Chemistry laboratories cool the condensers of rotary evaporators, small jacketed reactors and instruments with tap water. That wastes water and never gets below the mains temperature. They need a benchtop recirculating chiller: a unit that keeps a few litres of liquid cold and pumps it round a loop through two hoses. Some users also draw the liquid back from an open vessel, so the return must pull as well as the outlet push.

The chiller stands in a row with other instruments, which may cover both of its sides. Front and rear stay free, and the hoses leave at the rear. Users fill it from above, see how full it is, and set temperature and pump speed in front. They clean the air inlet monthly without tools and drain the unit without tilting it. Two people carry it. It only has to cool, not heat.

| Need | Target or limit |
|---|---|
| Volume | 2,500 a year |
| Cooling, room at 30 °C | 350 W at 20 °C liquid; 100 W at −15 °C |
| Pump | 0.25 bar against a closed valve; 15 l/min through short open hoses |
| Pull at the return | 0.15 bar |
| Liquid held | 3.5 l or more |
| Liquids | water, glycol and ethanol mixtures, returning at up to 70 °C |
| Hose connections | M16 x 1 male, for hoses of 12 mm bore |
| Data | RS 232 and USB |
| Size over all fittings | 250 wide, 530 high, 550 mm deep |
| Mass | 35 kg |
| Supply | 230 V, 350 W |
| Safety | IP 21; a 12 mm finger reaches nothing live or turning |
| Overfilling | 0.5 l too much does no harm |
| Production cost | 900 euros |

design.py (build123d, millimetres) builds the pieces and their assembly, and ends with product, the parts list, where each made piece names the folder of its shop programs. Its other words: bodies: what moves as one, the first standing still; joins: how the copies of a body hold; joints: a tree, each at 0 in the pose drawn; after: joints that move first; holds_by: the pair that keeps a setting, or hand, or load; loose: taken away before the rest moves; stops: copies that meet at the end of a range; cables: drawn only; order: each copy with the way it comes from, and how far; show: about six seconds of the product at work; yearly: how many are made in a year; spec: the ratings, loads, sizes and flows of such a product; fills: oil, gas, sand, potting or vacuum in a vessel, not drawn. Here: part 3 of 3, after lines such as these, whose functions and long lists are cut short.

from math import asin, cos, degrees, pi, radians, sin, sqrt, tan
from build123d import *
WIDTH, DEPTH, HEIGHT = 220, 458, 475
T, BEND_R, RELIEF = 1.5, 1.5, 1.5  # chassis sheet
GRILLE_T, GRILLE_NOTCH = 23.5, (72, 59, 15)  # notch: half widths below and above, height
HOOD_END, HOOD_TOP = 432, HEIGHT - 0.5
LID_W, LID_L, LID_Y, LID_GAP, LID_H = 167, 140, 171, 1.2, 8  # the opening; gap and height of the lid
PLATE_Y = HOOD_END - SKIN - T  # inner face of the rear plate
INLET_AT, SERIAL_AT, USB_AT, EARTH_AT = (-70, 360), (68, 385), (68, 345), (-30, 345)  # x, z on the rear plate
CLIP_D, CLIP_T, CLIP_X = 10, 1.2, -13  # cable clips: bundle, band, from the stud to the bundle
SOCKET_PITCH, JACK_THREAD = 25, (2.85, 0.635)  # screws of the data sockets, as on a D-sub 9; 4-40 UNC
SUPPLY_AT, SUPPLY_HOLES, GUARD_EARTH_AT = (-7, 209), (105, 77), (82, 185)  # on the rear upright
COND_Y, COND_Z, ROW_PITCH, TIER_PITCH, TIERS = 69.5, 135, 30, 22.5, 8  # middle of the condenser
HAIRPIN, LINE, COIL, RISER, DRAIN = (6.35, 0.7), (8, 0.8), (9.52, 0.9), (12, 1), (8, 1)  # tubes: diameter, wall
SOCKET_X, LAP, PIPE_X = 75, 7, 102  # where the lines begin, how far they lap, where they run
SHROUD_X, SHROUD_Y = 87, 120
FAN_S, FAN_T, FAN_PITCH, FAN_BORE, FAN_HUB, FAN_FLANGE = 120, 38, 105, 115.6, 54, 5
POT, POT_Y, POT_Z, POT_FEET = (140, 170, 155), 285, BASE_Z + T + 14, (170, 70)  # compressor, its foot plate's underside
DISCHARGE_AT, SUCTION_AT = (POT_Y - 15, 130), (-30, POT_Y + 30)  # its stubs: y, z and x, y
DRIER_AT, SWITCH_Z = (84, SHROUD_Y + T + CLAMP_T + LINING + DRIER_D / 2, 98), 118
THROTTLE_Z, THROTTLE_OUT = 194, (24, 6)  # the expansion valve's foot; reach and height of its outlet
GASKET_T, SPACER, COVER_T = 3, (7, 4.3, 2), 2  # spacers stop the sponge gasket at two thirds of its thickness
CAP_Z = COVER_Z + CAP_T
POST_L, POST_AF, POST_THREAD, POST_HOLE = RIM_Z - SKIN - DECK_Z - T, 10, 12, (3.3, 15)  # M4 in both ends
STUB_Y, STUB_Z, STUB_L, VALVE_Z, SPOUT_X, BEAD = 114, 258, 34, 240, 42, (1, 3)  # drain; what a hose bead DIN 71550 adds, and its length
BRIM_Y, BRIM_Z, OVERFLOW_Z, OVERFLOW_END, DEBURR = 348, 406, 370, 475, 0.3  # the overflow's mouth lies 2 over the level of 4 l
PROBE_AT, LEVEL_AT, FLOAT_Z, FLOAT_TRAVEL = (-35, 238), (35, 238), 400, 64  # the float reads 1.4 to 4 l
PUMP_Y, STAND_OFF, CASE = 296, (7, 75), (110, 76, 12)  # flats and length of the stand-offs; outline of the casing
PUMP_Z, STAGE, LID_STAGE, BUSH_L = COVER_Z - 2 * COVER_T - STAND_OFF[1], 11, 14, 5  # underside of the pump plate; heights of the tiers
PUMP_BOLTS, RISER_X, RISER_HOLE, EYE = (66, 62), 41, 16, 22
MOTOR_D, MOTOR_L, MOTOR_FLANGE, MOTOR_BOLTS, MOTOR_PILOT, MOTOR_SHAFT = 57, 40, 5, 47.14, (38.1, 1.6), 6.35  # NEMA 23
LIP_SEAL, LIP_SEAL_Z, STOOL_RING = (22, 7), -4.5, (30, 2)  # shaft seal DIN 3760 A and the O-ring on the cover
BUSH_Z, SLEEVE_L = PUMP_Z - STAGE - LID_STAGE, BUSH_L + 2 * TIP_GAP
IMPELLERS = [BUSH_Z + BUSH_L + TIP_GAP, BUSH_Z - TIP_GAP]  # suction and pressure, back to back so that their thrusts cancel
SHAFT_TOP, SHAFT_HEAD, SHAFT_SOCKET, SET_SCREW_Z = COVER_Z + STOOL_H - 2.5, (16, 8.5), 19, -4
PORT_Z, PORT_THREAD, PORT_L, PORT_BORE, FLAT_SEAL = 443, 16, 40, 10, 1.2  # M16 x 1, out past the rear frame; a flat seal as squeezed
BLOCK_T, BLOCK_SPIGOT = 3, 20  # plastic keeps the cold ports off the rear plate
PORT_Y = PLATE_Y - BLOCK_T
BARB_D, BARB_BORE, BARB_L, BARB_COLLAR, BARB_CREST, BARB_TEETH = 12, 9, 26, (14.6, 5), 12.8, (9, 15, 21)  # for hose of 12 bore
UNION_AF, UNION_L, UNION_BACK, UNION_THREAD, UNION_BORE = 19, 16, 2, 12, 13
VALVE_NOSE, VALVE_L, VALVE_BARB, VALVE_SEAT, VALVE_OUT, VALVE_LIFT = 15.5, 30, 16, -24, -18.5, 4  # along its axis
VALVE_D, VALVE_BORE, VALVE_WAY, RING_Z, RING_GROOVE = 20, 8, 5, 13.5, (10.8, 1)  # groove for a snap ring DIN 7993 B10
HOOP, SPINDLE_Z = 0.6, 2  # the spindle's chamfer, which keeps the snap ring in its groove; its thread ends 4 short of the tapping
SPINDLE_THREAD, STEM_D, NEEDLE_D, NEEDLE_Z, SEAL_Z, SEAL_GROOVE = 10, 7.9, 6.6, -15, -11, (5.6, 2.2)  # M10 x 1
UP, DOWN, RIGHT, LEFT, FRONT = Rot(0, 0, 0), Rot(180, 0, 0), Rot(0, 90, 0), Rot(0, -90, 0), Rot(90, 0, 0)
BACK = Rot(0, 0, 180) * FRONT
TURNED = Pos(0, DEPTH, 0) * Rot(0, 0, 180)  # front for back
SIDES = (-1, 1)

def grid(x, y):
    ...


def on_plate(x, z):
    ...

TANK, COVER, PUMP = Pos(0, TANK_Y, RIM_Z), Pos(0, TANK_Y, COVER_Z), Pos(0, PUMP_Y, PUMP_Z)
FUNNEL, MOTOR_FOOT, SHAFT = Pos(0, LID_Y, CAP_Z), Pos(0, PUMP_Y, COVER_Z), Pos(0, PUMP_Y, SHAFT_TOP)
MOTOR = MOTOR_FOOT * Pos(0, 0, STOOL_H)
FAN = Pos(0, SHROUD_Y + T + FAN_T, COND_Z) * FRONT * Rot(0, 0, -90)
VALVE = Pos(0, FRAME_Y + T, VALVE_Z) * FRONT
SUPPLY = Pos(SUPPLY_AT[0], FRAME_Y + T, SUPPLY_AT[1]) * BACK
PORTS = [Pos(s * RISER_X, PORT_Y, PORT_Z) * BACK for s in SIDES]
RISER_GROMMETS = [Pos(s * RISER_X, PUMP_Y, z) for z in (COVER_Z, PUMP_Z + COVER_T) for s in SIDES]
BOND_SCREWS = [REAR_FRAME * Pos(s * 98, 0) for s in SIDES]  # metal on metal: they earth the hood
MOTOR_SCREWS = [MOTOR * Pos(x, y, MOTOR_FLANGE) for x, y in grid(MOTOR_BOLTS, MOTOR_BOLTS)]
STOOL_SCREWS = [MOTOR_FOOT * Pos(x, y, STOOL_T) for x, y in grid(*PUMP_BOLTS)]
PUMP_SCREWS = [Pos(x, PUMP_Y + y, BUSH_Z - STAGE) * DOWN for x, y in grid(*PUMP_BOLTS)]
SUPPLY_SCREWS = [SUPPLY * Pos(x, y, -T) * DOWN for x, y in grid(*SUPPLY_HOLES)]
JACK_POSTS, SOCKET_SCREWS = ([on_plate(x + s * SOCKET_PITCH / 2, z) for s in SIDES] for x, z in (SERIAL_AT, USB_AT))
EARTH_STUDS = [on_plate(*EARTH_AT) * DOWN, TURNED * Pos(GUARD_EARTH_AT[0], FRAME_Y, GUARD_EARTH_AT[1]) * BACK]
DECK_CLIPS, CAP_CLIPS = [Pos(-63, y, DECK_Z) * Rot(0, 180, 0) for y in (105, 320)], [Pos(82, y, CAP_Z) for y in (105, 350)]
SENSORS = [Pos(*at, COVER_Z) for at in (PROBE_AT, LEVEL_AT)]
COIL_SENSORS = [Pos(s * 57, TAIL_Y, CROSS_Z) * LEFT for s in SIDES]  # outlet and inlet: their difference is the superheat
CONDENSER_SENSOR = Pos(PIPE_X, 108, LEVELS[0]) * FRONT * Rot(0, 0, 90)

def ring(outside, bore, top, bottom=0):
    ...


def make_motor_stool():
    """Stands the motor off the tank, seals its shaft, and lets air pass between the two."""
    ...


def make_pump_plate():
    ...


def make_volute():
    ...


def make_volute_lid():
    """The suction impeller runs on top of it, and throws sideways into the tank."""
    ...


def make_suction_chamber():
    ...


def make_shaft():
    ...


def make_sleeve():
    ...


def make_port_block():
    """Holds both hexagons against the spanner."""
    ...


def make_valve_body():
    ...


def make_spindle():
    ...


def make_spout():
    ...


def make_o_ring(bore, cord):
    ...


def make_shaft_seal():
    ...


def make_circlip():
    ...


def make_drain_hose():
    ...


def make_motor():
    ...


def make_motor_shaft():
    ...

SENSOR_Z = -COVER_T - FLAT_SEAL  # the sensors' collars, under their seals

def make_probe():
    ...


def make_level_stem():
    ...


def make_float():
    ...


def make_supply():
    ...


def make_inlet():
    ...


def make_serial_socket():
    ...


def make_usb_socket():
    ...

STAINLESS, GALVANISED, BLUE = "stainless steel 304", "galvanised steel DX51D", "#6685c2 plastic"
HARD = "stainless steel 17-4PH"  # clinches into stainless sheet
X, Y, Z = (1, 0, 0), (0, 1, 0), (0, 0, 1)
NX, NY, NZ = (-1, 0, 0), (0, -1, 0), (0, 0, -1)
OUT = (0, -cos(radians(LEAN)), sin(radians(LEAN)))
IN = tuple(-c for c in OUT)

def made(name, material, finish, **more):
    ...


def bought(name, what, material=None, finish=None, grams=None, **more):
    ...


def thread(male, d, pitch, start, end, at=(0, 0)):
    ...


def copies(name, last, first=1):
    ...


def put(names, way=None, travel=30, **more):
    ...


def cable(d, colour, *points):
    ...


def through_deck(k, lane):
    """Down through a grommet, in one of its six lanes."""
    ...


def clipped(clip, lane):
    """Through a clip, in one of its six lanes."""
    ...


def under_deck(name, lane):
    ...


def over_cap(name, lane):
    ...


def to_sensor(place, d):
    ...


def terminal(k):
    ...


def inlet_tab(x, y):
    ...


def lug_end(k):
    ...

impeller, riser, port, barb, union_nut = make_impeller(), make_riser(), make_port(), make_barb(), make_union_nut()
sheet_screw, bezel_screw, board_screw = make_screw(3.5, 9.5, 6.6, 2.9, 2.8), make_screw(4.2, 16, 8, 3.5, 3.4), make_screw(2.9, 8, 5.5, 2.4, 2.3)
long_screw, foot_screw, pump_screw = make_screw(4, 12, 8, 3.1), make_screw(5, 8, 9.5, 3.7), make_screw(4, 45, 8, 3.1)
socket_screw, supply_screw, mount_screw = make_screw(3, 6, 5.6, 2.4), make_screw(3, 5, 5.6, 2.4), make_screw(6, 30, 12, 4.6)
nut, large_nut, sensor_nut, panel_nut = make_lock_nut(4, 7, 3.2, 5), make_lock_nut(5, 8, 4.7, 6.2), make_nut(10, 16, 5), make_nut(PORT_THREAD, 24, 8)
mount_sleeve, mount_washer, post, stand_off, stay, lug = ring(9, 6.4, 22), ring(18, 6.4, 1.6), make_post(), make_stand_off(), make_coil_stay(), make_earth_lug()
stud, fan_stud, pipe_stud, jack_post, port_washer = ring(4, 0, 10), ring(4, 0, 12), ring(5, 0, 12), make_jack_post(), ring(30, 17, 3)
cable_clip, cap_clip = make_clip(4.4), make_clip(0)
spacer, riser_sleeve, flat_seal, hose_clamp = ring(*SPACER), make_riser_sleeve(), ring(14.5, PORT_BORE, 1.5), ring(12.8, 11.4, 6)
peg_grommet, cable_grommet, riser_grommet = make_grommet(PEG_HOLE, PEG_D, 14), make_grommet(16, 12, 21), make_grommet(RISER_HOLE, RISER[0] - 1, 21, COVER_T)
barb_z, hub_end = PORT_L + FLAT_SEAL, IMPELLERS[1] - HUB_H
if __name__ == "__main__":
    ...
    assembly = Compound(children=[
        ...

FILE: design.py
        SENSORS[0] * make_probe(),  # Probe-1
        SENSORS[1] * make_level_stem(),  # Level stem-1
        Pos(*LEVEL_AT, FLOAT_Z) * make_float(),  # Float-1
        *[place * sensor_nut for place in SENSORS],  # Sensor nut
        *[place * Pos(0, 0, SENSOR_Z - 0.15) * flat_seal for place in SENSORS],  # Sensor seal
        MOTOR_FOOT * make_motor_stool(),  # Motor stool-1
        MOTOR_FOOT * Pos(0, 0, 0.375 * STOOL_RING[1]) * make_o_ring(*STOOL_RING),  # Stool seal-1
        MOTOR_FOOT * Pos(0, 0, LIP_SEAL_Z) * make_shaft_seal(),  # Shaft seal-1
        *[place * long_screw for place in STOOL_SCREWS],  # Stool screw
        MOTOR * make_motor(),  # Motor-1
        MOTOR * make_motor_shaft(),  # Motor shaft-1
        *[place * bezel_screw for place in MOTOR_SCREWS],  # Motor screw
        SHAFT * make_shaft(),  # Shaft-1
        SHAFT * Pos(MOTOR_SHAFT / 2 + 4.5, 0, SET_SCREW_Z) * RIGHT * ring(4, 0, 0, -5),  # Set screw-1
        *[Pos(0, PUMP_Y, z) * way * impeller for z, way in zip(IMPELLERS, (DOWN, UP))],  # Impeller
        Pos(0, PUMP_Y, IMPELLERS[1]) * make_sleeve(),  # Sleeve-1
        Pos(0, PUMP_Y, hub_end) * DOWN * ring(10, 5.3, 1),  # Shaft washer-1
        Pos(0, PUMP_Y, hub_end - 1) * DOWN * large_nut,  # Shaft nut-1
        PUMP * make_pump_plate(),  # Pump plate-1
        PUMP * Pos(0, 0, -STAGE) * make_suction_chamber(),  # Suction chamber-1
        Pos(0, PUMP_Y, BUSH_Z) * make_volute_lid(),  # Volute lid-1
        Pos(0, PUMP_Y, BUSH_Z - STAGE) * make_volute(),  # Volute-1
        *[place * pump_screw for place in PUMP_SCREWS],  # Pump screw
        *[PUMP * Pos(x, y, COVER_T) * stand_off for x, y in grid(*PUMP_BOLTS)],  # Stand-off
        *[place * riser_grommet for place in RISER_GROMMETS],  # Riser grommet
        *[Pos(s * RISER_X, 0, 0) * riser for s in SIDES],  # Riser
        *[Pos(s * RISER_X, 0, 0) * riser_sleeve for s in SIDES],  # Riser sleeve
        *[place * port for place in PORTS],  # Port
        Pos(0, PORT_Y, PORT_Z) * BACK * make_port_block(),  # Port block-1
        *[place * Pos(0, 0, BLOCK_T + T) * port_washer for place in PORTS],  # Port washer
        *[place * Pos(0, 0, BLOCK_T + T + 3) * panel_nut for place in PORTS],  # Port nut
        *[place * Pos(0, 0, PORT_L - 0.15) * flat_seal for place in PORTS],  # Port seal
        *[place * Pos(0, 0, barb_z) * barb for place in PORTS],  # Barb
        *[place * Pos(0, 0, barb_z + BARB_COLLAR[1] + UNION_BACK - UNION_L) * union_nut for place in PORTS],  # Union nut
        VALVE * make_valve_body(),  # Valve body-1
        VALVE * make_spindle(),  # Spindle-1
        VALVE * Pos(0, 0, SEAL_Z - SEAL_GROOVE[1] / 2) * make_o_ring(5.5, 1.5),  # Spindle seal-1
        VALVE * Pos(0, 0, RING_Z) * make_circlip(),  # Circlip-1
        VALVE * make_spout(),  # Spout-1
        VALVE * Pos(0, 0, T) * panel_nut,  # Valve nut-1
        Pos() * make_drain_hose(),  # Drain hose-1
        *[place * hose_clamp for place in (VALVE * Pos(0, 0, -VALVE_L - 9), Pos(0, STUB_Y, STUB_Z + 3))],  # Hose clamp
        TURNED * SUPPLY * make_supply(),  # Supply-1
        *[TURNED * place * supply_screw for place in SUPPLY_SCREWS],  # Supply screw
        on_plate(*INLET_AT) * make_inlet(),  # Mains inlet-1
        on_plate(*SERIAL_AT) * make_serial_socket(),  # Serial socket-1
        *[place * jack_post for place in JACK_POSTS],  # Jack post
        on_plate(*USB_AT) * make_usb_socket(),  # USB socket-1
        *[place * socket_screw for place in SOCKET_SCREWS],  # Socket screw
        *[place * stud for place in EARTH_STUDS],  # Earth stud
        *[place * Pos(0, 0, T) * lug for place in EARTH_STUDS],  # Earth lug
        *[place * Pos(0, 0, T + 0.8) * nut for place in EARTH_STUDS],  # Earth nut
        *[place * sheet_screw for place in BOND_SCREWS],  # Bond screw
        *[place * Pos(0, 0, -T) * stud for place in DECK_CLIPS],  # Clip stud
        *[place * cable_clip for place in DECK_CLIPS],  # Cable clip
        *[place * Pos(0, 0, 2 * CLIP_T) * nut for place in DECK_CLIPS],  # Clip nut
        *[place * cap_clip for place in CAP_CLIPS],  # Cap clip
    ])

product = {
    "name": "Benchtop recirculating chiller",
    "yearly": 2500,
    "pieces": {
        **made("Base", GALVANISED, "zinc steel"),
        **made("Front upright", GALVANISED, "zinc steel"),
        **made("Rear upright", GALVANISED, "zinc steel"),
        **made("Deck", "steel DC01", "#4d4f4c paint"),
        **made("Panel carrier", GALVANISED, "zinc steel"),
        **made("Rear plate", STAINLESS, "stainless"),
        **made("Side panel", STAINLESS, "stainless"),
        **made("Hood", STAINLESS, "stainless"),
        **made("Lid", STAINLESS, "stainless"),
        **made("Grip", "ABS", "black plastic"),
        **made("Grille", "PC-ABS V0", BLUE),
        **made("Rear frame", "PC-ABS V0", "#5e5f5f plastic"),
        **made("Bezel", "PC-ABS V0", BLUE),
        **made("Keypad", "PC", "#5f83c0 plastic", flexible=True),
        **made("Level film", "polyester film", "#5f83c0 plastic"),
        **made("Name strip", "polyester film", "white plastic"),
        **made("Window", "PC", "#202020 clear"),
        **made("Level window", "PC", "clear"),
        **made("Display mask", "PC", "#3a3a3a plastic"),
        **made("Board", "FR4", "black plastic"),
        **made("Fin pack", "aluminium 1050-H14", "aluminium"),
        **made("End plate", GALVANISED, "zinc steel"),
        **made("Shroud", GALVANISED, "zinc steel"),
        **made("Hairpin", "copper", "copper", set=True),
        **made("Return bend", "copper", "copper"),
        **made("Discharge line", "copper", "copper"),
        **made("Liquid line", "copper", "copper"),
        **made("Drier line", "copper", "copper"),
        **made("Injection line", "copper", "copper"),
        **made("Suction line", "copper", "copper"),
        **made("Evaporator", STAINLESS, "stainless"),
        **made("Coil stay", STAINLESS, "stainless"),
        **made("Tank", STAINLESS, "stainless"),
        **made("Overflow", STAINLESS, "stainless", set=True),
        **made("Drain stub", STAINLESS, "stainless"),
        **made("Jacket", "foam", "#d8cfa8 plastic"),  # rigid polyurethane foam
        **made("Jacket cap", "foam", "#d8cfa8 plastic"),  # the same foam
        **made("Post", "stainless steel 303", "stainless", threads=[thread(False, 4, 0.7, 0, POST_THREAD), thread(False, 4, 0.7, POST_L, POST_L - POST_THREAD)]),
        **made("Gasket", "foam", "black rubber"),  # closed-cell EPDM sponge
        **made("Cover", STAINLESS, "stainless"),
        **made("Funnel", "PP", "dark grey plastic"),
        **made("Funnel seal", "foam", "black rubber"),  # soft EPDM sponge
        **made("Plug", "PP", "black plastic"),
        **made("Motor stool", "PP-GF30", "black plastic"),
        **made("Pump plate", STAINLESS, "stainless"),
        **made("Suction chamber", "PEEK", "#b9a88e plastic"),
        **made("Volute lid", "PEEK", "#b9a88e plastic"),
        **made("Volute", "PEEK", "#b9a88e plastic"),
        **made("Impeller", "PEEK", "#b9a88e plastic"),
        **made("Shaft", "stainless steel 303", "stainless"),
        **made("Sleeve", "stainless steel 303", "stainless"),
        **made("Riser", STAINLESS, "stainless"),
        **made("Port", STAINLESS, "stainless", threads=[thread(True, PORT_THREAD, 1, 2, PORT_L)]),
        **made("Port block", "PA6-GF30", "black plastic"),
        **made("Barb", "stainless steel 303", "stainless"),
        **made("Union nut", "stainless steel 303", "stainless", threads=[thread(False, PORT_THREAD, 1, 0, UNION_THREAD)]),
        **made("Valve body", STAINLESS, "stainless", threads=[thread(False, SPINDLE_THREAD, 1, RING_Z - 1, -2), thread(True, PORT_THREAD, 1, 2, VALVE_NOSE)]),
        **made("Spindle", "brass C360", "brass", threads=[thread(True, SPINDLE_THREAD, 1, SPINDLE_Z, RING_Z - VALVE_LIFT)]),
        **made("Spout", STAINLESS, "stainless", set=True),
        **bought("Compressor", "hermetic variable-speed compressor R134a with inverter and thermal cut-out, 230 V 220 W", "mild steel S235", "black paint", 7200),
        **bought("Mount", "compressor mounting grommet 28 x 22", "rubber NR", "black rubber", 9, flexible=True),
        **bought("Mount sleeve", "spacer tube 9 x 6.4 x 22", "zinc steel", "zinc steel", 5),
        **bought("Mount washer", "large or penny washer ISO7093 M6, 18 x 1.6, zinc steel", "zinc steel", "zinc steel", 3),
        **bought("Receiver", "horizontal liquid receiver 0.2 l, 50 x 120, with foot and copper tails, 32 bar", "mild steel S235", "black paint", 350),
        **bought("Drier", "spun copper filter drier 18 x 80 with side port, 35 bar", "copper", "copper", 45),
        **bought("Pressure switch", "high-pressure switch 20 bar, brazed tail, 24 V", "copper", "copper", 35),
        **bought("Expansion valve", "stepper expansion valve with copper tails, 24 V 4 W, 42 bar", "copper", "copper", 180),
        **bought("Pipe clip", "P-clip 18 mm, band 12 wide, rubber-lined steel, M5", "zinc steel", "zinc steel", 7.3, flexible=True),
        **bought("Clip lining", "P-clip 18 mm, band 12 wide, rubber-lined steel, M5", "rubber EPDM", "black rubber", 1.9),
        **bought("Coil sensor", "clip-on temperature sensor NTC 10k, for tube 8", "copper", "copper", 1.4, flexible=True),
        **bought("Condenser sensor", "clip-on temperature sensor NTC 10k, for tube 6.35", "copper", "copper", 1.3, flexible=True),
        **bought("Line sleeve", "slit foam pipe insulation 8 x 6", "foam", "black rubber", 5),
        **bought("Injection sleeve", "slit foam pipe insulation 8 x 6", "foam", "black rubber", 3),
        **bought("Riser sleeve", "slit foam pipe insulation 12 x 6", "foam", "black rubber", 3),
        **bought("Overflow sleeve", "slit foam pipe insulation 12 x 6", "foam", "black rubber", 1),
        **bought("Filter", "air filter mat, open-cell foam 20 ppi", "foam", "black rubber", 9),
        **bought("Fan frame", "axial fan 120 x 120 x 38, 24 V 12 W, 240 m3/h", "pbt, glass-filled", "black plastic", 180),
        **bought("Fan rotor", "axial fan 120 x 120 x 38, 24 V 12 W, 240 m3/h", "pbt, glass-filled", "dark grey plastic", 124),
        **bought("Motor", "flat brushless motor, NEMA 23 flange, 24 V 40 W with driver and two ball bearings, 3200 rpm", "aluminium", "black paint", 380),
        **bought("Motor shaft", "flat brushless motor, NEMA 23 flange, 24 V 40 W with driver and two ball bearings, 3200 rpm", "stainless steel", "stainless", 11),
        **bought("Shaft seal", "rotary shaft seal 10 x 22 x 7, type A, EPDM", "rubber EPDM", "black rubber", 4.6),
        **bought("Stool seal", "O-ring 30 x 2, EPDM", "rubber EPDM", "black rubber", 0.4),
        **bought("Stand-off", "hexagon stand-off M4 x 75, female both ends, stainless", STAINLESS, "stainless", 23,
                 threads=[thread(False, 4, 0.7, 0, POST_THREAD), thread(False, 4, 0.7, STAND_OFF[1], STAND_OFF[1] - POST_THREAD)]),
        **bought("Probe", "temperature probe Pt100, 4 x 100, M10x1", "stainless steel", "stainless", 35, threads=[thread(True, 10, 1, SENSOR_Z, 12)]),
        **bought("Level stem", "magnet float level sensor, reed chain, M10x1", "stainless steel", "stainless", 40, threads=[thread(True, 10, 1, SENSOR_Z, 12)]),
        **bought("Float", "magnet float level sensor, reed chain, M10x1", "PP", "white plastic", 5),
        **bought("Supply", "enclosed power supply 24 V 108 W, 4.5 A, 129 x 97 x 30", "aluminium", "aluminium", 340, threads=[thread(False, 3, 0.5, 0, 4, at) for at in grid(*SUPPLY_HOLES)]),
        **bought("Mains inlet", "IEC appliance inlet with switch and fuse, C14, 10 A, snap-in, 1.5 mm", "pa6", "black plastic", 28),
        **bought("Serial socket", "panel socket D-sub 9 with lead", "PBT-GF30", "black plastic", 12, threads=[thread(False, *JACK_THREAD, -T, -9, (s * SOCKET_PITCH / 2, 0)) for s in SIDES]),
        **bought("Jack post", "D-sub jack post 4-40 UNC, 4.8 high", "brass", "nickel", 0.8, threads=[thread(True, *JACK_THREAD, 0, -6)]),
        **bought("USB socket", "panel socket USB-B with lead", "PBT-GF30", "black plastic", 12, threads=[thread(False, 3, 0.5, -T, -9, (s * SOCKET_PITCH / 2, 0)) for s in SIDES]),
        **bought("Readout", "seven-segment LED display, 4 digits, red", "PBT-GF30", "black plastic", 4),
        **bought("Digit", "seven-segment LED display, 4 digits, red", "PC", "#ff3b3b plastic", 0.01),
        **bought("Level lamp", "rectangular LED 3.6 x 5.4, green, on a spacer", "PC", "#9be04a plastic", 0.3),
        **bought("Light pipe", "light pipe 3 x 8, clear", "PC", "clear", 0.07),
        **bought("Key switch", "tact switch 6 x 6 x 9.5, 12 V 50 mA", "PA6", "black plastic", 0.4),
        **bought("Foot", "rubber foot 25 x 12, screw hole M5, 14 kg", "rubber", "black rubber", 6),
        **bought("Peg grommet", "rubber grommet for a 10 mm hole, 10 x 7, 1.5 mm panel", "rubber", "black rubber", 0.9, flexible=True),
        **bought("Cable grommet", "rubber grommet for a 16 mm hole, 16 x 12, 1.5 mm panel", "rubber", "black rubber", 1.4, flexible=True),
        **bought("Overflow grommet", "rubber grommet for a 16 mm hole, 16 x 12, 1.5 mm panel", "rubber", "black rubber", 1.4, flexible=True),
        **bought("Riser grommet", "EPDM grommet for a 16 mm hole, 16 x 11, 2 mm panel", "rubber EPDM", "black rubber", 1.6, flexible=True),
        **bought("Funnel grommet", "EPDM grommet for a 40 mm hole, 40 x 32, 2 mm panel", "rubber EPDM", "black rubber", 6.9, flexible=True),
        **bought("Spacer", "round spacer M4 x 2, bore 4.3, outside 7, stainless", "stainless steel", "stainless", 0.4),
        **bought("Cable clip", "nylon P-clip 10 mm, 10 wide, M4, black", "pa6", "black plastic", 0.85, flexible=True),
        **bought("Cap clip", "self-adhesive nylon cable clip 10 mm", "pa6", "black plastic", 0.9, flexible=True),
        **bought("Sensor seal", "flat seal 10 x 14.5 x 1.5, EPDM", "rubber EPDM", "black rubber", 0.2),
        **bought("Port seal", "flat seal 10 x 14.5 x 1.5, EPDM", "rubber EPDM", "black rubber", 0.2),

        **bought("Spindle seal", "O-ring 5.5 x 1.5, EPDM", "rubber EPDM", "black rubber", 0.05),
        **bought("Circlip", "round wire snap ring DIN 7993 B10, in a bore 10, wire 0.8", "stainless spring steel 301", "stainless", 0.11, flexible=True),
        **bought("Drain hose", "silicone hose 8 x 2", "silicone", "white rubber", 6, tube=DRAIN[0] + 4, flexible=True),
        **bought("Hose clamp", "stepless ear hose clamp 12, stainless", "stainless steel", "stainless", 1.5, flexible=True),
        **bought("Earth lug", "crimped earth lug for M4", "copper", "tin", 1.5),
        # the set screw and the screws of posts, cover, pump, stool, supply and mounts go in with thread lock
        **{name: {"bought": size} for size, names in {
            "TAPPING 3.5x9.5": ["Frame screw", "Panel screw", "Condenser screw", "Carrier screw", "Rear screw", "Bond screw"], "TAPPING 4.2x16": ["Bezel screw", "Motor screw"],
            "TAPPING 2.9x8": ["Board screw"], "ISO7045 M4x12": ["Post screw"], "ISO7045 M5x8": ["Foot screw"], "ISO7045 M6x30": ["Mount screw"], "ISO7045 M3x5": ["Supply screw"],
            "ISO7045 M3x6": ["Socket screw"], "ISO10511 M4": ["Fan nut", "Earth nut", "Clip nut"], "ISO7040 M5": ["Pipe nut", "Receiver nut"], "CLINCH M5": ["Foot nut"], "CLINCH M6": ["Mount nut"],
            "STUD M4x10": ["Clip stud"], "STUD M4x12": ["Fan stud"], "STUD M5x12": ["Pipe stud", "Receiver stud"], "NYLON M16": ["Port washer"],
        }.items() for name in names},
        **{name: {"bought": size, "material": STAINLESS, "finish": "stainless"} for size, names in {
            "ISO7045 M4x12": ["Cover screw", "Stool screw"], "ISO7045 M4x45": ["Pump screw"], "ISO4026 M4x5": ["Set screw"], "ISO10511 M4": ["Cover nut"],
            "ISO7040 M5": ["Shaft nut"], "ISO7089 M5": ["Shaft washer"], "ISO4035 M10x1": ["Sensor nut"], "ISO4035 M16x1": ["Port nut", "Valve nut"],
        }.items() for name in names},
        **bought("Earth stud", "STUD M4x10", HARD, "stainless"),
    },
    "bodies": {
        "frame": ["Base-1"],
        "lid": ["Lid-1", "Grip-1"],
        "plug": ["Plug-1"],
        "grille": ["Grille-1"],
        "fan": ["Fan rotor-1"],
        "pump": ["Motor shaft-1", "Shaft-1", "Set screw-1", *copies("Impeller", 2), "Sleeve-1", "Shaft washer-1", "Shaft nut-1"],
        "float": ["Float-1"],
        "spindle": ["Spindle-1", "Spindle seal-1"],
    },
    "joins": [
        # nuts and studs are clinched: the sheet flows into their grooves
        *[[part, "Base-1", "press"] for part in copies("Foot nut", 4) + copies("Mount nut", 4) + copies("Receiver stud", 2)],
        *[[part, "Shroud-1", "press"] for part in copies("Fan stud", 4) + copies("Pipe stud", 2)], *[[part, "Deck-1", "press"] for part in copies("Clip stud", 2)],
        ["Earth stud-1", "Rear plate-1", "press"], ["Earth stud-2", "Rear upright-1", "press"],
        ["Grip-1", "Lid-1", "snap"], ["Mains inlet-1", "Rear plate-1", "snap"],
        *[["Grille-2", grommet, "press"] for grommet in copies("Peg grommet", 8, 5)],  # its pegs stick in the rubber, and pull out by hand as in front
        *[[film, "Bezel-1", "glue"] for film in ("Keypad-1", "Level film-1", "Name strip-1", "Display mask-1", "Level window-1", "Light pipe-1")],
        ["Window-1", "Display mask-1", "glue"],
        *[[part, "Board-1", "solder"] for part in copies("Readout", 2) + copies("Level lamp", 5) + copies("Key switch", 9)],
        *[[tube, other, "crimp"] for tube in copies("Hairpin", TIERS) for other in ("Fin pack-1", *copies("End plate", 2))],
        # the refrigerant joints are not soft-soldered but silver-brazed by torch, under nitrogen
        *[[f"Return bend-{k}", f"Hairpin-{k + up}", "solder"] for k in range(1, TIERS) for up in (0, 1)],
        *[[f"{a}-1", f"{b}-1", "solder"] for a, b in (
            ("Compressor", "Discharge line"), ("Hairpin", "Liquid line"), ("Liquid line", "Receiver"), ("Receiver", "Drier line"), ("Drier line", "Drier"),
            ("Drier", "Pressure switch"), ("Drier", "Expansion valve"), ("Expansion valve", "Injection line"), ("Injection line", "Evaporator"),
            ("Evaporator", "Suction line"), ("Suction line", "Compressor"))],
        ["Discharge line-1", f"Hairpin-{TIERS}", "solder"],
        ["Line sleeve-1", "Suction line-1", "glue"], ["Injection sleeve-1", "Injection line-1", "glue"], *[[f"Riser sleeve-{k}", f"Riser-{k}", "glue"] for k in (1, 2)],
        ["Clip lining-1", "Drier-1", "clamp"], ["Clip lining-2", "Expansion valve-1", "clamp"],
        ["Coil sensor-1", "Suction line-1", "clamp"], ["Coil sensor-2", "Injection line-1", "clamp"], ["Condenser sensor-1", "Liquid line-1", "clamp"],
        ["Jacket-1", "Tank-1", "glue"], ["Jacket-1", "Deck-1", "glue"], ["Overflow sleeve-1", "Overflow-1", "glue"], *[[clip, "Jacket cap-1", "glue"] for clip in copies("Cap clip", 2)],
        ["Funnel-1", "Funnel grommet-1", "press"], ["Funnel seal-1", "Hood-1", "glue"], ["Shaft seal-1", "Motor stool-1", "press"],
        # wetted stainless is TIG welded
        ["Evaporator-1", "Tank-1", "weld"], ["Drain stub-1", "Tank-1", "weld"], ["Overflow-1", "Tank-1", "weld"], ["Spout-1", "Valve body-1", "weld"],
        *[[stay, other, "weld"] for stay in copies("Coil stay", 2) for other in ("Evaporator-1", "Tank-1")], *[[f"Riser-{k}", f"Port-{k}", "weld"] for k in (1, 2)],
        *[[clamp, "Drain hose-1", "clamp"] for clamp in copies("Hose clamp", 2)],
    ],
    "joints": [
        {"name": "lid", "type": "slide", "on": "frame", "moves": "lid", "at": [0, LID_Y, HOOD_TOP], "axis": Z, "range": [0, 110], "loose": True},
        {"name": "plug", "type": "slide", "on": "frame", "moves": "plug", "at": [0, LID_Y, CAP_Z], "axis": Z, "range": [0, 90], "loose": True, "after": {"lid": 110}},
        {"name": "grille", "type": "slide", "on": "frame", "moves": "grille", "at": [0, GRILLE_T, COND_Z], "axis": NY, "range": [0, 120], "loose": True,
         "holds_by": ["Peg grommet-1", "Grille-1"]},
        {"name": "fan", "type": "hinge", "on": "frame", "moves": "fan", "at": tuple(FAN.position), "axis": NY},
        {"name": "pump", "type": "hinge", "on": "frame", "moves": "pump", "at": tuple(MOTOR.position), "axis": Z},
        {"name": "float", "type": "slide", "on": "frame", "moves": "float", "at": [*LEVEL_AT, FLOAT_Z], "axis": NZ, "range": [0, FLOAT_TRAVEL], "holds_by": "load"},
        {"name": "drain", "type": "screw", "on": "frame", "moves": "spindle", "at": tuple(VALVE.position), "axis": NY, "pitch": 1, "range": [0, 360 * VALVE_LIFT],
         "after": {"grille": 120}},
    ],
    "stops": [
        {"joint": "float", "at": 0, "between": ["Float-1", "Level stem-1"]}, {"joint": "float", "at": FLOAT_TRAVEL, "between": ["Float-1", "Level stem-1"]},
        {"joint": "drain", "at": 0, "between": ["Spindle-1", "Valve body-1"]}, {"joint": "drain", "at": 360 * VALVE_LIFT, "between": ["Spindle-1", "Circlip-1"]},
    ],
    "cables": [
        # mains, behind the inlet's switch and its fuse T 3.15 A: to supply and inverter, earth to both studs as well
        cable(2.5, "brown", *inlet_tab(-4, 14), (-63, 398, 340), *through_deck(1, 0), (-56, 390, 250), *terminal(0)),
        cable(2.5, "blue", *inlet_tab(4, 14), (-76, 397, 335), *through_deck(1, 4), (-58, 386, 254), *terminal(1)),
        cable(2.5, "green", *inlet_tab(0, -11.5), (-45, 400, 350), *lug_end(0)),
        cable(2.5, "green", *lug_end(0)[::-1], (-42, 410, 345), *through_deck(1, 2), (-76, 400, 245), (-82, 412, 165), *lug_end(1)),
        cable(2.5, "green", *lug_end(1)[::-1], (-72, 396, 165), *terminal(2)),
        *[cable(2.5, colour, *terminal(k)[::-1], (36 - 6 * k, 388, 168 + 5 * k), (36 - 6 * k, POT_Y + 103, POT_Z + 125)) for k, colour in enumerate(("brown", "blue", "green"))],
        # 24 V to the board
        *[cable(2, colour, *under_deck("power", lane), *clipped(DECK_CLIPS[1], lane), (-48, 354, 264 + 4 * lane), *terminal(k)) for colour, lane, k in (("red", -0.3, 5), ("black", 0.3, 3))],
        # loads and signals: each cable has a core for every used pin of its plug
        cable(3, "black", *under_deck("fan", 1), (-60, 140, 240), (-66, 150, 200), (-68, 156, 150), (-FAN_S / 2 + 0.2, SHROUD_Y + FAN_T - 8, COND_Z)),
        cable(3, "grey", *under_deck("inverter", 2), *clipped(DECK_CLIPS[1], 2), (0, 380, 215), (0, POT_Y + 103, POT_Z + 125)),
        cable(3, "grey", *under_deck("pressure", 3), (-40, 138, 256), (0, 170, 250), (15, 210, 235), (78, 216, 185), *[(DRIER_AT[0], DRIER_AT[1] + y, SWITCH_Z) for y in (76, 62)]),
        cable(3, "black", *under_deck("valve", 4), (-36, 135, 256), (40, 135, 250), (DRIER_AT[0] - 17, DRIER_AT[1], THROTTLE_Z + 48)),
        cable(1.5, "black", *under_deck("pipes", 4.7), (-54, 160, 245), *to_sensor(COIL_SENSORS[0], LINE[0])),
        cable(1.5, "black", *under_deck("pipes", 5), (-38, 142, 250), (45, 160, 235), *to_sensor(COIL_SENSORS[1], LINE[0])),
        cable(1.5, "black", *under_deck("pipes", 5.3), (-34, 132, 260), (20, 130, 255), (70, 105, 240), (90, 105, 225), (94, 105, 130), *to_sensor(CONDENSER_SENSOR, HAIRPIN[0])),
        cable(3, "white", *over_cap("probe", 0), (48, 256, CAP_Z + 5), (-20, 254, CAP_Z + 8), (*PROBE_AT, CAP_Z + 12), (*PROBE_AT, CAP_Z)),
        cable(3, "white", *over_cap("level", 1), (52, 240, CAP_Z + 12), (*LEVEL_AT, CAP_Z + 12), (*LEVEL_AT, CAP_Z)),
        cable(4, "black", *over_cap("pump", 2), (50, 256, CAP_Z + 16), (0, 255, CAP_Z + 22), (0, PUMP_Y - MOTOR_D / 2 + 0.1, CAP_Z + 22)),
        cable(4, "grey", *over_cap("serial", 3), *clipped(CAP_CLIPS[1], 3), (66, 398, CAP_Z + 5), (67, 405, 418), (68, 405, 392), (SERIAL_AT[0], PLATE_Y - 16, SERIAL_AT[1])),
        cable(4, "grey", *over_cap("usb", 4), *clipped(CAP_CLIPS[1], 4), (72, 398, CAP_Z + 5), (74, 405, 415), (74, 402, 360), (USB_AT[0], PLATE_Y - 16, USB_AT[1])),
    ],
    "order": [
        {"group": "base", "steps": [
            put("Base-1"), put(copies("Foot nut", 4), Z), put(copies("Mount nut", 4) + copies("Receiver stud", 2), NZ), put(copies("Foot", 4), NZ), put(copies("Foot screw", 4), NZ)]},
        put("@base"),
        {"group": "condenser", "steps": [
            put("Fin pack-1"), put("End plate-1", X), put("End plate-2", NX), put(copies("Hairpin", TIERS), NX, 190), put(copies("Return bend", TIERS - 1), X),
            put("Front upright-1", NY), put(copies("Condenser screw", 4), NY)]},
        put("@condenser", Z), put(copies("Frame screw", 2), NZ),
        {"group": "shroud", "steps": [put("Shroud-1"), put(copies("Fan stud", 4) + copies("Pipe stud", 2), NY)]},
        put("@shroud", Y, 100), put(copies("Condenser screw", 8, 5), Y),
        {"group": "receiver", "steps": [put("Receiver-1"), put("Drier line-1", X)]},
        put("@receiver", Z, 250), put(copies("Receiver nut", 2), Z), put("Liquid line-1", X, 60),
        {"group": "compressor", "steps": [put("Compressor-1"), put(copies("Mount", 4), NZ), put(copies("Mount sleeve", 4), Z)]},
        put("@compressor", Z, 250), put(copies("Mount washer", 4), Z, 10), put(copies("Mount screw", 4), Z, 32), put("Discharge line-1", X),
        {"group": "rear upright", "steps": [
            put("Rear upright-1"), put("Earth stud-2", Y), put("Earth lug-2", NY), put("Earth nut-2", NY), put("Supply-1", NY), put(copies("Supply screw", 4), Y)]},
        put("@rear upright", Z), put(copies("Frame screw", 6, 5), NZ),
        {"group": "drain", "steps": [
            put("Valve body-1"), put("Spout-1", X),
            {"group": "spindle", "steps": [put("Spindle-1"), put("Spindle seal-1", Y)]},
            put("@spindle", NY, 40), put("Circlip-1", NY), put("Drain hose-1", Y), put(copies("Hose clamp", 2), in_place="threaded")]},  # the upper one is closed once the tank is in
        put("@drain", Y, 40), put("Valve nut-1", NY),
        # the lines are brazed to the evaporator on the bench, with the deck upside down, and the cold side is tested for leaks there
        {"group": "deck", "steps": [
            put("Deck-1"), put(copies("Clip stud", 2), Z), put(copies("Cable grommet", 2), NZ, 20), put(copies("Post", 4), Z), put(copies("Post screw", 4), NZ),
            {"group": "tank", "steps": [
                put("Tank-1"), put("Drain stub-1", NZ),
                {"group": "coil", "steps": [put("Evaporator-1"), put(copies("Coil stay", 2), Z, 60)]},
                put("@coil", Z, 250), put("Overflow-1", path=[[0, -110, 0], [0, 0, 60]]), put("Jacket-1", NZ, 250)]},
            put("@tank", Z, 250),
            {"group": "throttle", "steps": [put("Drier-1"), put("Expansion valve-1", Z), put("Pressure switch-1", Y), put("Injection line-1", Y)]},
            put("@throttle", NZ), put("Suction line-1", NZ), put(copies("Cable clip", 2), NZ), put(copies("Clip nut", 2), NZ)]},
        put("@deck", path=[[0, 0, 15], [0, 3, 0], [0, 0, 200]]), put(copies("Frame screw", 4, 3) + copies("Frame screw", 8, 7), Z),
        # the last two joints, at the drier's foot and on the compressor, are brazed before clips, sleeves and fan go in
        *[put([f"Pipe clip-{k}", f"Clip lining-{k}"], in_place="opened") for k in (1, 2)], put(copies("Pipe nut", 2), Y, 12),
        put([*copies("Coil sensor", 2), "Condenser sensor-1"], in_place="opened"), put(["Line sleeve-1", "Injection sleeve-1"], in_place="opened"),
        put(["Fan frame-1", "Fan rotor-1"], path=[[0, 11.5, 0], [-180, 0, 0]]), put(copies("Fan nut", 2), path=[[0, 7, 0], [-60, 0, 0]]),
        put("Fan nut-3", path=[[0, 7, 0], [0, 0, -25], [-170, 0, 0]]), put("Fan nut-4", path=[[0, 7, 0], [0, 0, 40], [-170, 0, 0]]),
        put("Gasket-1", Z), put(copies("Spacer", 8), Z),
        {"group": "pump", "steps": [
            put("Cover-1"), put(["Funnel grommet-1", *copies("Riser grommet", 2)], Z),
            {"group": "probe", "steps": [put("Probe-1"), put("Sensor seal-1", Z)]},
            {"group": "level", "steps": [put(["Level stem-1", "Float-1"]), put("Sensor seal-2", Z)]},
            put("@probe", NZ), put("@level", NZ), put(copies("Sensor nut", 2), Z),
            {"group": "stool", "steps": [put("Motor stool-1"), put("Shaft seal-1", Z), put("Stool seal-1", NZ)]},
            put("@stool", Z), put(copies("Stand-off", 4), NZ), put(copies("Stool screw", 4), Z),
            {"group": "drive", "steps": [put(["Motor-1", "Motor shaft-1"]), put("Shaft-1", NZ), put("Set screw-1", X)]},
            put("@drive", Z, 140), put(copies("Motor screw", 4), Z),
            {"group": "pump plate", "steps": [put("Pump plate-1"), put(copies("Riser grommet", 4, 3), Z)]},
            put("@pump plate", NZ, 50), put("Suction chamber-1", NZ, 50), put("Impeller-1", NZ, 40), put("Sleeve-1", NZ), put("Volute lid-1", NZ, 40),
            put("Impeller-2", NZ), put("Shaft washer-1", NZ), put("Shaft nut-1", NZ), put("Volute-1", NZ), put(copies("Pump screw", 4), NZ, 48)]},
        # the pump's screws and the set screw are tightened last, when the casing has centred on the shaft and the impellers run free
        put("@pump", Z, 140), *[put(nut, way, 15) for nut, way in zip(copies("Cover nut", 4), (NX, X, NY, Y))], put(copies("Cover screw", 8), Z),
        put("Overflow sleeve-1", Y, 110), put("Jacket cap-1", Z, 100), put(copies("Cap clip", 2), Z),
        *[step for k in (1, 2) for step in (
            {"group": f"riser {k}", "steps": [put(f"Riser-{k}"), put(f"Port-{k}", Y), put(f"Riser sleeve-{k}", along=f"Riser-{k}")]}, put(f"@riser {k}", Z, 110))],
        put("Port block-1", Y, 50), put("Funnel-1", Z),
        {"group": "rear plate", "steps": [
            put("Rear plate-1"), put("Earth stud-1", Y), put("Earth lug-1", NY), put("Earth nut-1", NY), put("Mains inlet-1", Y, 40), put("Overflow grommet-1", Y),
            put(["Serial socket-1", "USB socket-1"], NY), put(copies("Socket screw", 2) + copies("Jack post", 2), Y)]},
        put("@rear plate", Y, 80), put(copies("Rear screw", 2), Y), put(copies("Port washer", 2), Y, 40), put(copies("Port nut", 2), Y, 40),
        {"group": "panel", "steps": [
            {"group": "board", "steps": [put("Board-1"), put(copies("Readout", 2) + copies("Digit", 8), OUT), put(copies("Level lamp", 5) + copies("Key switch", 9), OUT)]},
            put("Bezel-1"), put("@board", IN, 40), put(copies("Board screw", 6), IN), put("Panel carrier-1", IN), put(copies("Bezel screw", 4), IN),
            put(["Display mask-1", "Level window-1"], OUT), put(["Keypad-1", "Level film-1", "Name strip-1"], OUT), put(["Window-1", "Light pipe-1"], OUT)]},
        put("@panel", OUT), put(copies("Carrier screw", 2), NX), put(copies("Carrier screw", 4, 3), X),
        {"group": "hood", "steps": [put("Hood-1"), put("Funnel seal-1", NZ)]},
        put("@hood", Y, 470), put(copies("Bond screw", 2), Y), put("Rear frame-1", Y, 50), put(copies("Rear screw", 8, 3), Y, 40),
        put(copies("Port seal", 2), Y), put(copies("Barb", 2), Y), put(copies("Union nut", 2), Y, 40),
        put("Side panel-1", X), put("Side panel-2", NX), put(copies("Panel screw", 4), NY), put(copies("Panel screw", 8, 5), Y),
        put(copies("Peg grommet", 4), NY), put(copies("Peg grommet", 8, 5), Y), put("Filter-1", NY), put("Grille-2", Y), put("Grille-1", NY),
        put("Plug-1", Z, 80),
        {"group": "lid", "steps": [put("Lid-1"), put("Grip-1", Z)]},
        put("@lid", Z),
    ],
    "show": [
        {"move": {"lid": 110}, "seconds": 0.7}, {"move": {"plug": 90}, "seconds": 0.6}, {"move": {"plug": 0}, "seconds": 0.5}, {"move": {"lid": 0}, "seconds": 0.6},
        {"light": True, "seconds": 0.8}, {"move": {"fan": 1440, "pump": 1440}, "seconds": 1.6, "steady": True},
        {"move": {"grille": 120}, "seconds": 0.7}, {"move": {"grille": 0}, "seconds": 0.6},
    ],
    "fills": [{"in": "Tank-1", "of": "water", "litres": 4}],
    "spec": {
        "size": [WIDTH, 494, HEIGHT], "volts": 230, "watts": 300, "ip": 21, "bar": 20, "rpm": 3200, "range_c": [-20, 80],  # it only cools; the liquid may come back hot
        "mates": [[f"Port-{k + 1}", "M16x1", tuple((place * Pos(0, 0, PORT_L)).position), Y] for k, place in enumerate(PORTS)],
        "wetted": [
            *[f"{name}-1" for name in (
                "Tank", "Cover", "Gasket", "Overflow", "Funnel", "Funnel grommet", "Plug", "Evaporator", "Probe", "Level stem", "Float", "Motor stool", "Stool seal", "Shaft seal",
                "Pump plate", "Suction chamber", "Volute lid", "Volute", "Shaft", "Sleeve", "Shaft washer", "Shaft nut", "Drain stub", "Drain hose", "Valve body", "Spindle",
                "Spindle seal", "Spout")],
            *[copy for name in ("Coil stay", "Sensor seal", "Impeller", "Riser", "Port", "Port seal", "Barb") for copy in copies(name, 2)],
            *[copy for name in ("Pump screw", "Stand-off", "Riser grommet") for copy in copies(name, 4)]],
        "meets": ["water", "glycol", "ethanol"],
        "loads": [{"in": "Evaporator-1", "bar": 20}, {"in": "Discharge line-1", "bar": 20}, {"in": "Hairpin-1", "bar": 20}],
        "flows": [
            {"of": "water", "bar": 0.3, "in": [-RISER_X, PORT_Y + PORT_L + 22, PORT_Z], "out": [RISER_X, PORT_Y + PORT_L + 22, PORT_Z], "bore": 5},  # pipes have 9 or 10; 5 passes between the vanes
            {"of": "water", "bar": 0.02, "in": [0, STUB_Y, STUB_Z + STUB_L - 3], "out": [SPOUT_X, 12, VALVE_Z], "open": {"drain": 360 * VALVE_LIFT}, "shut": {"drain": 0}},
            {"of": "water", "bar": 0.01, "in": [0, BRIM_Y, BRIM_Z - 3], "out": [0, OVERFLOW_END - 3, OVERFLOW_Z], "bore": 9},
            {"of": "refrigerant R134a", "bar": 20, "in": [SOCKET_X + 2, *DISCHARGE_AT], "out": [*SUCTION_AT, POT_Z + POT[2] + 10]},
        ],
    },
}
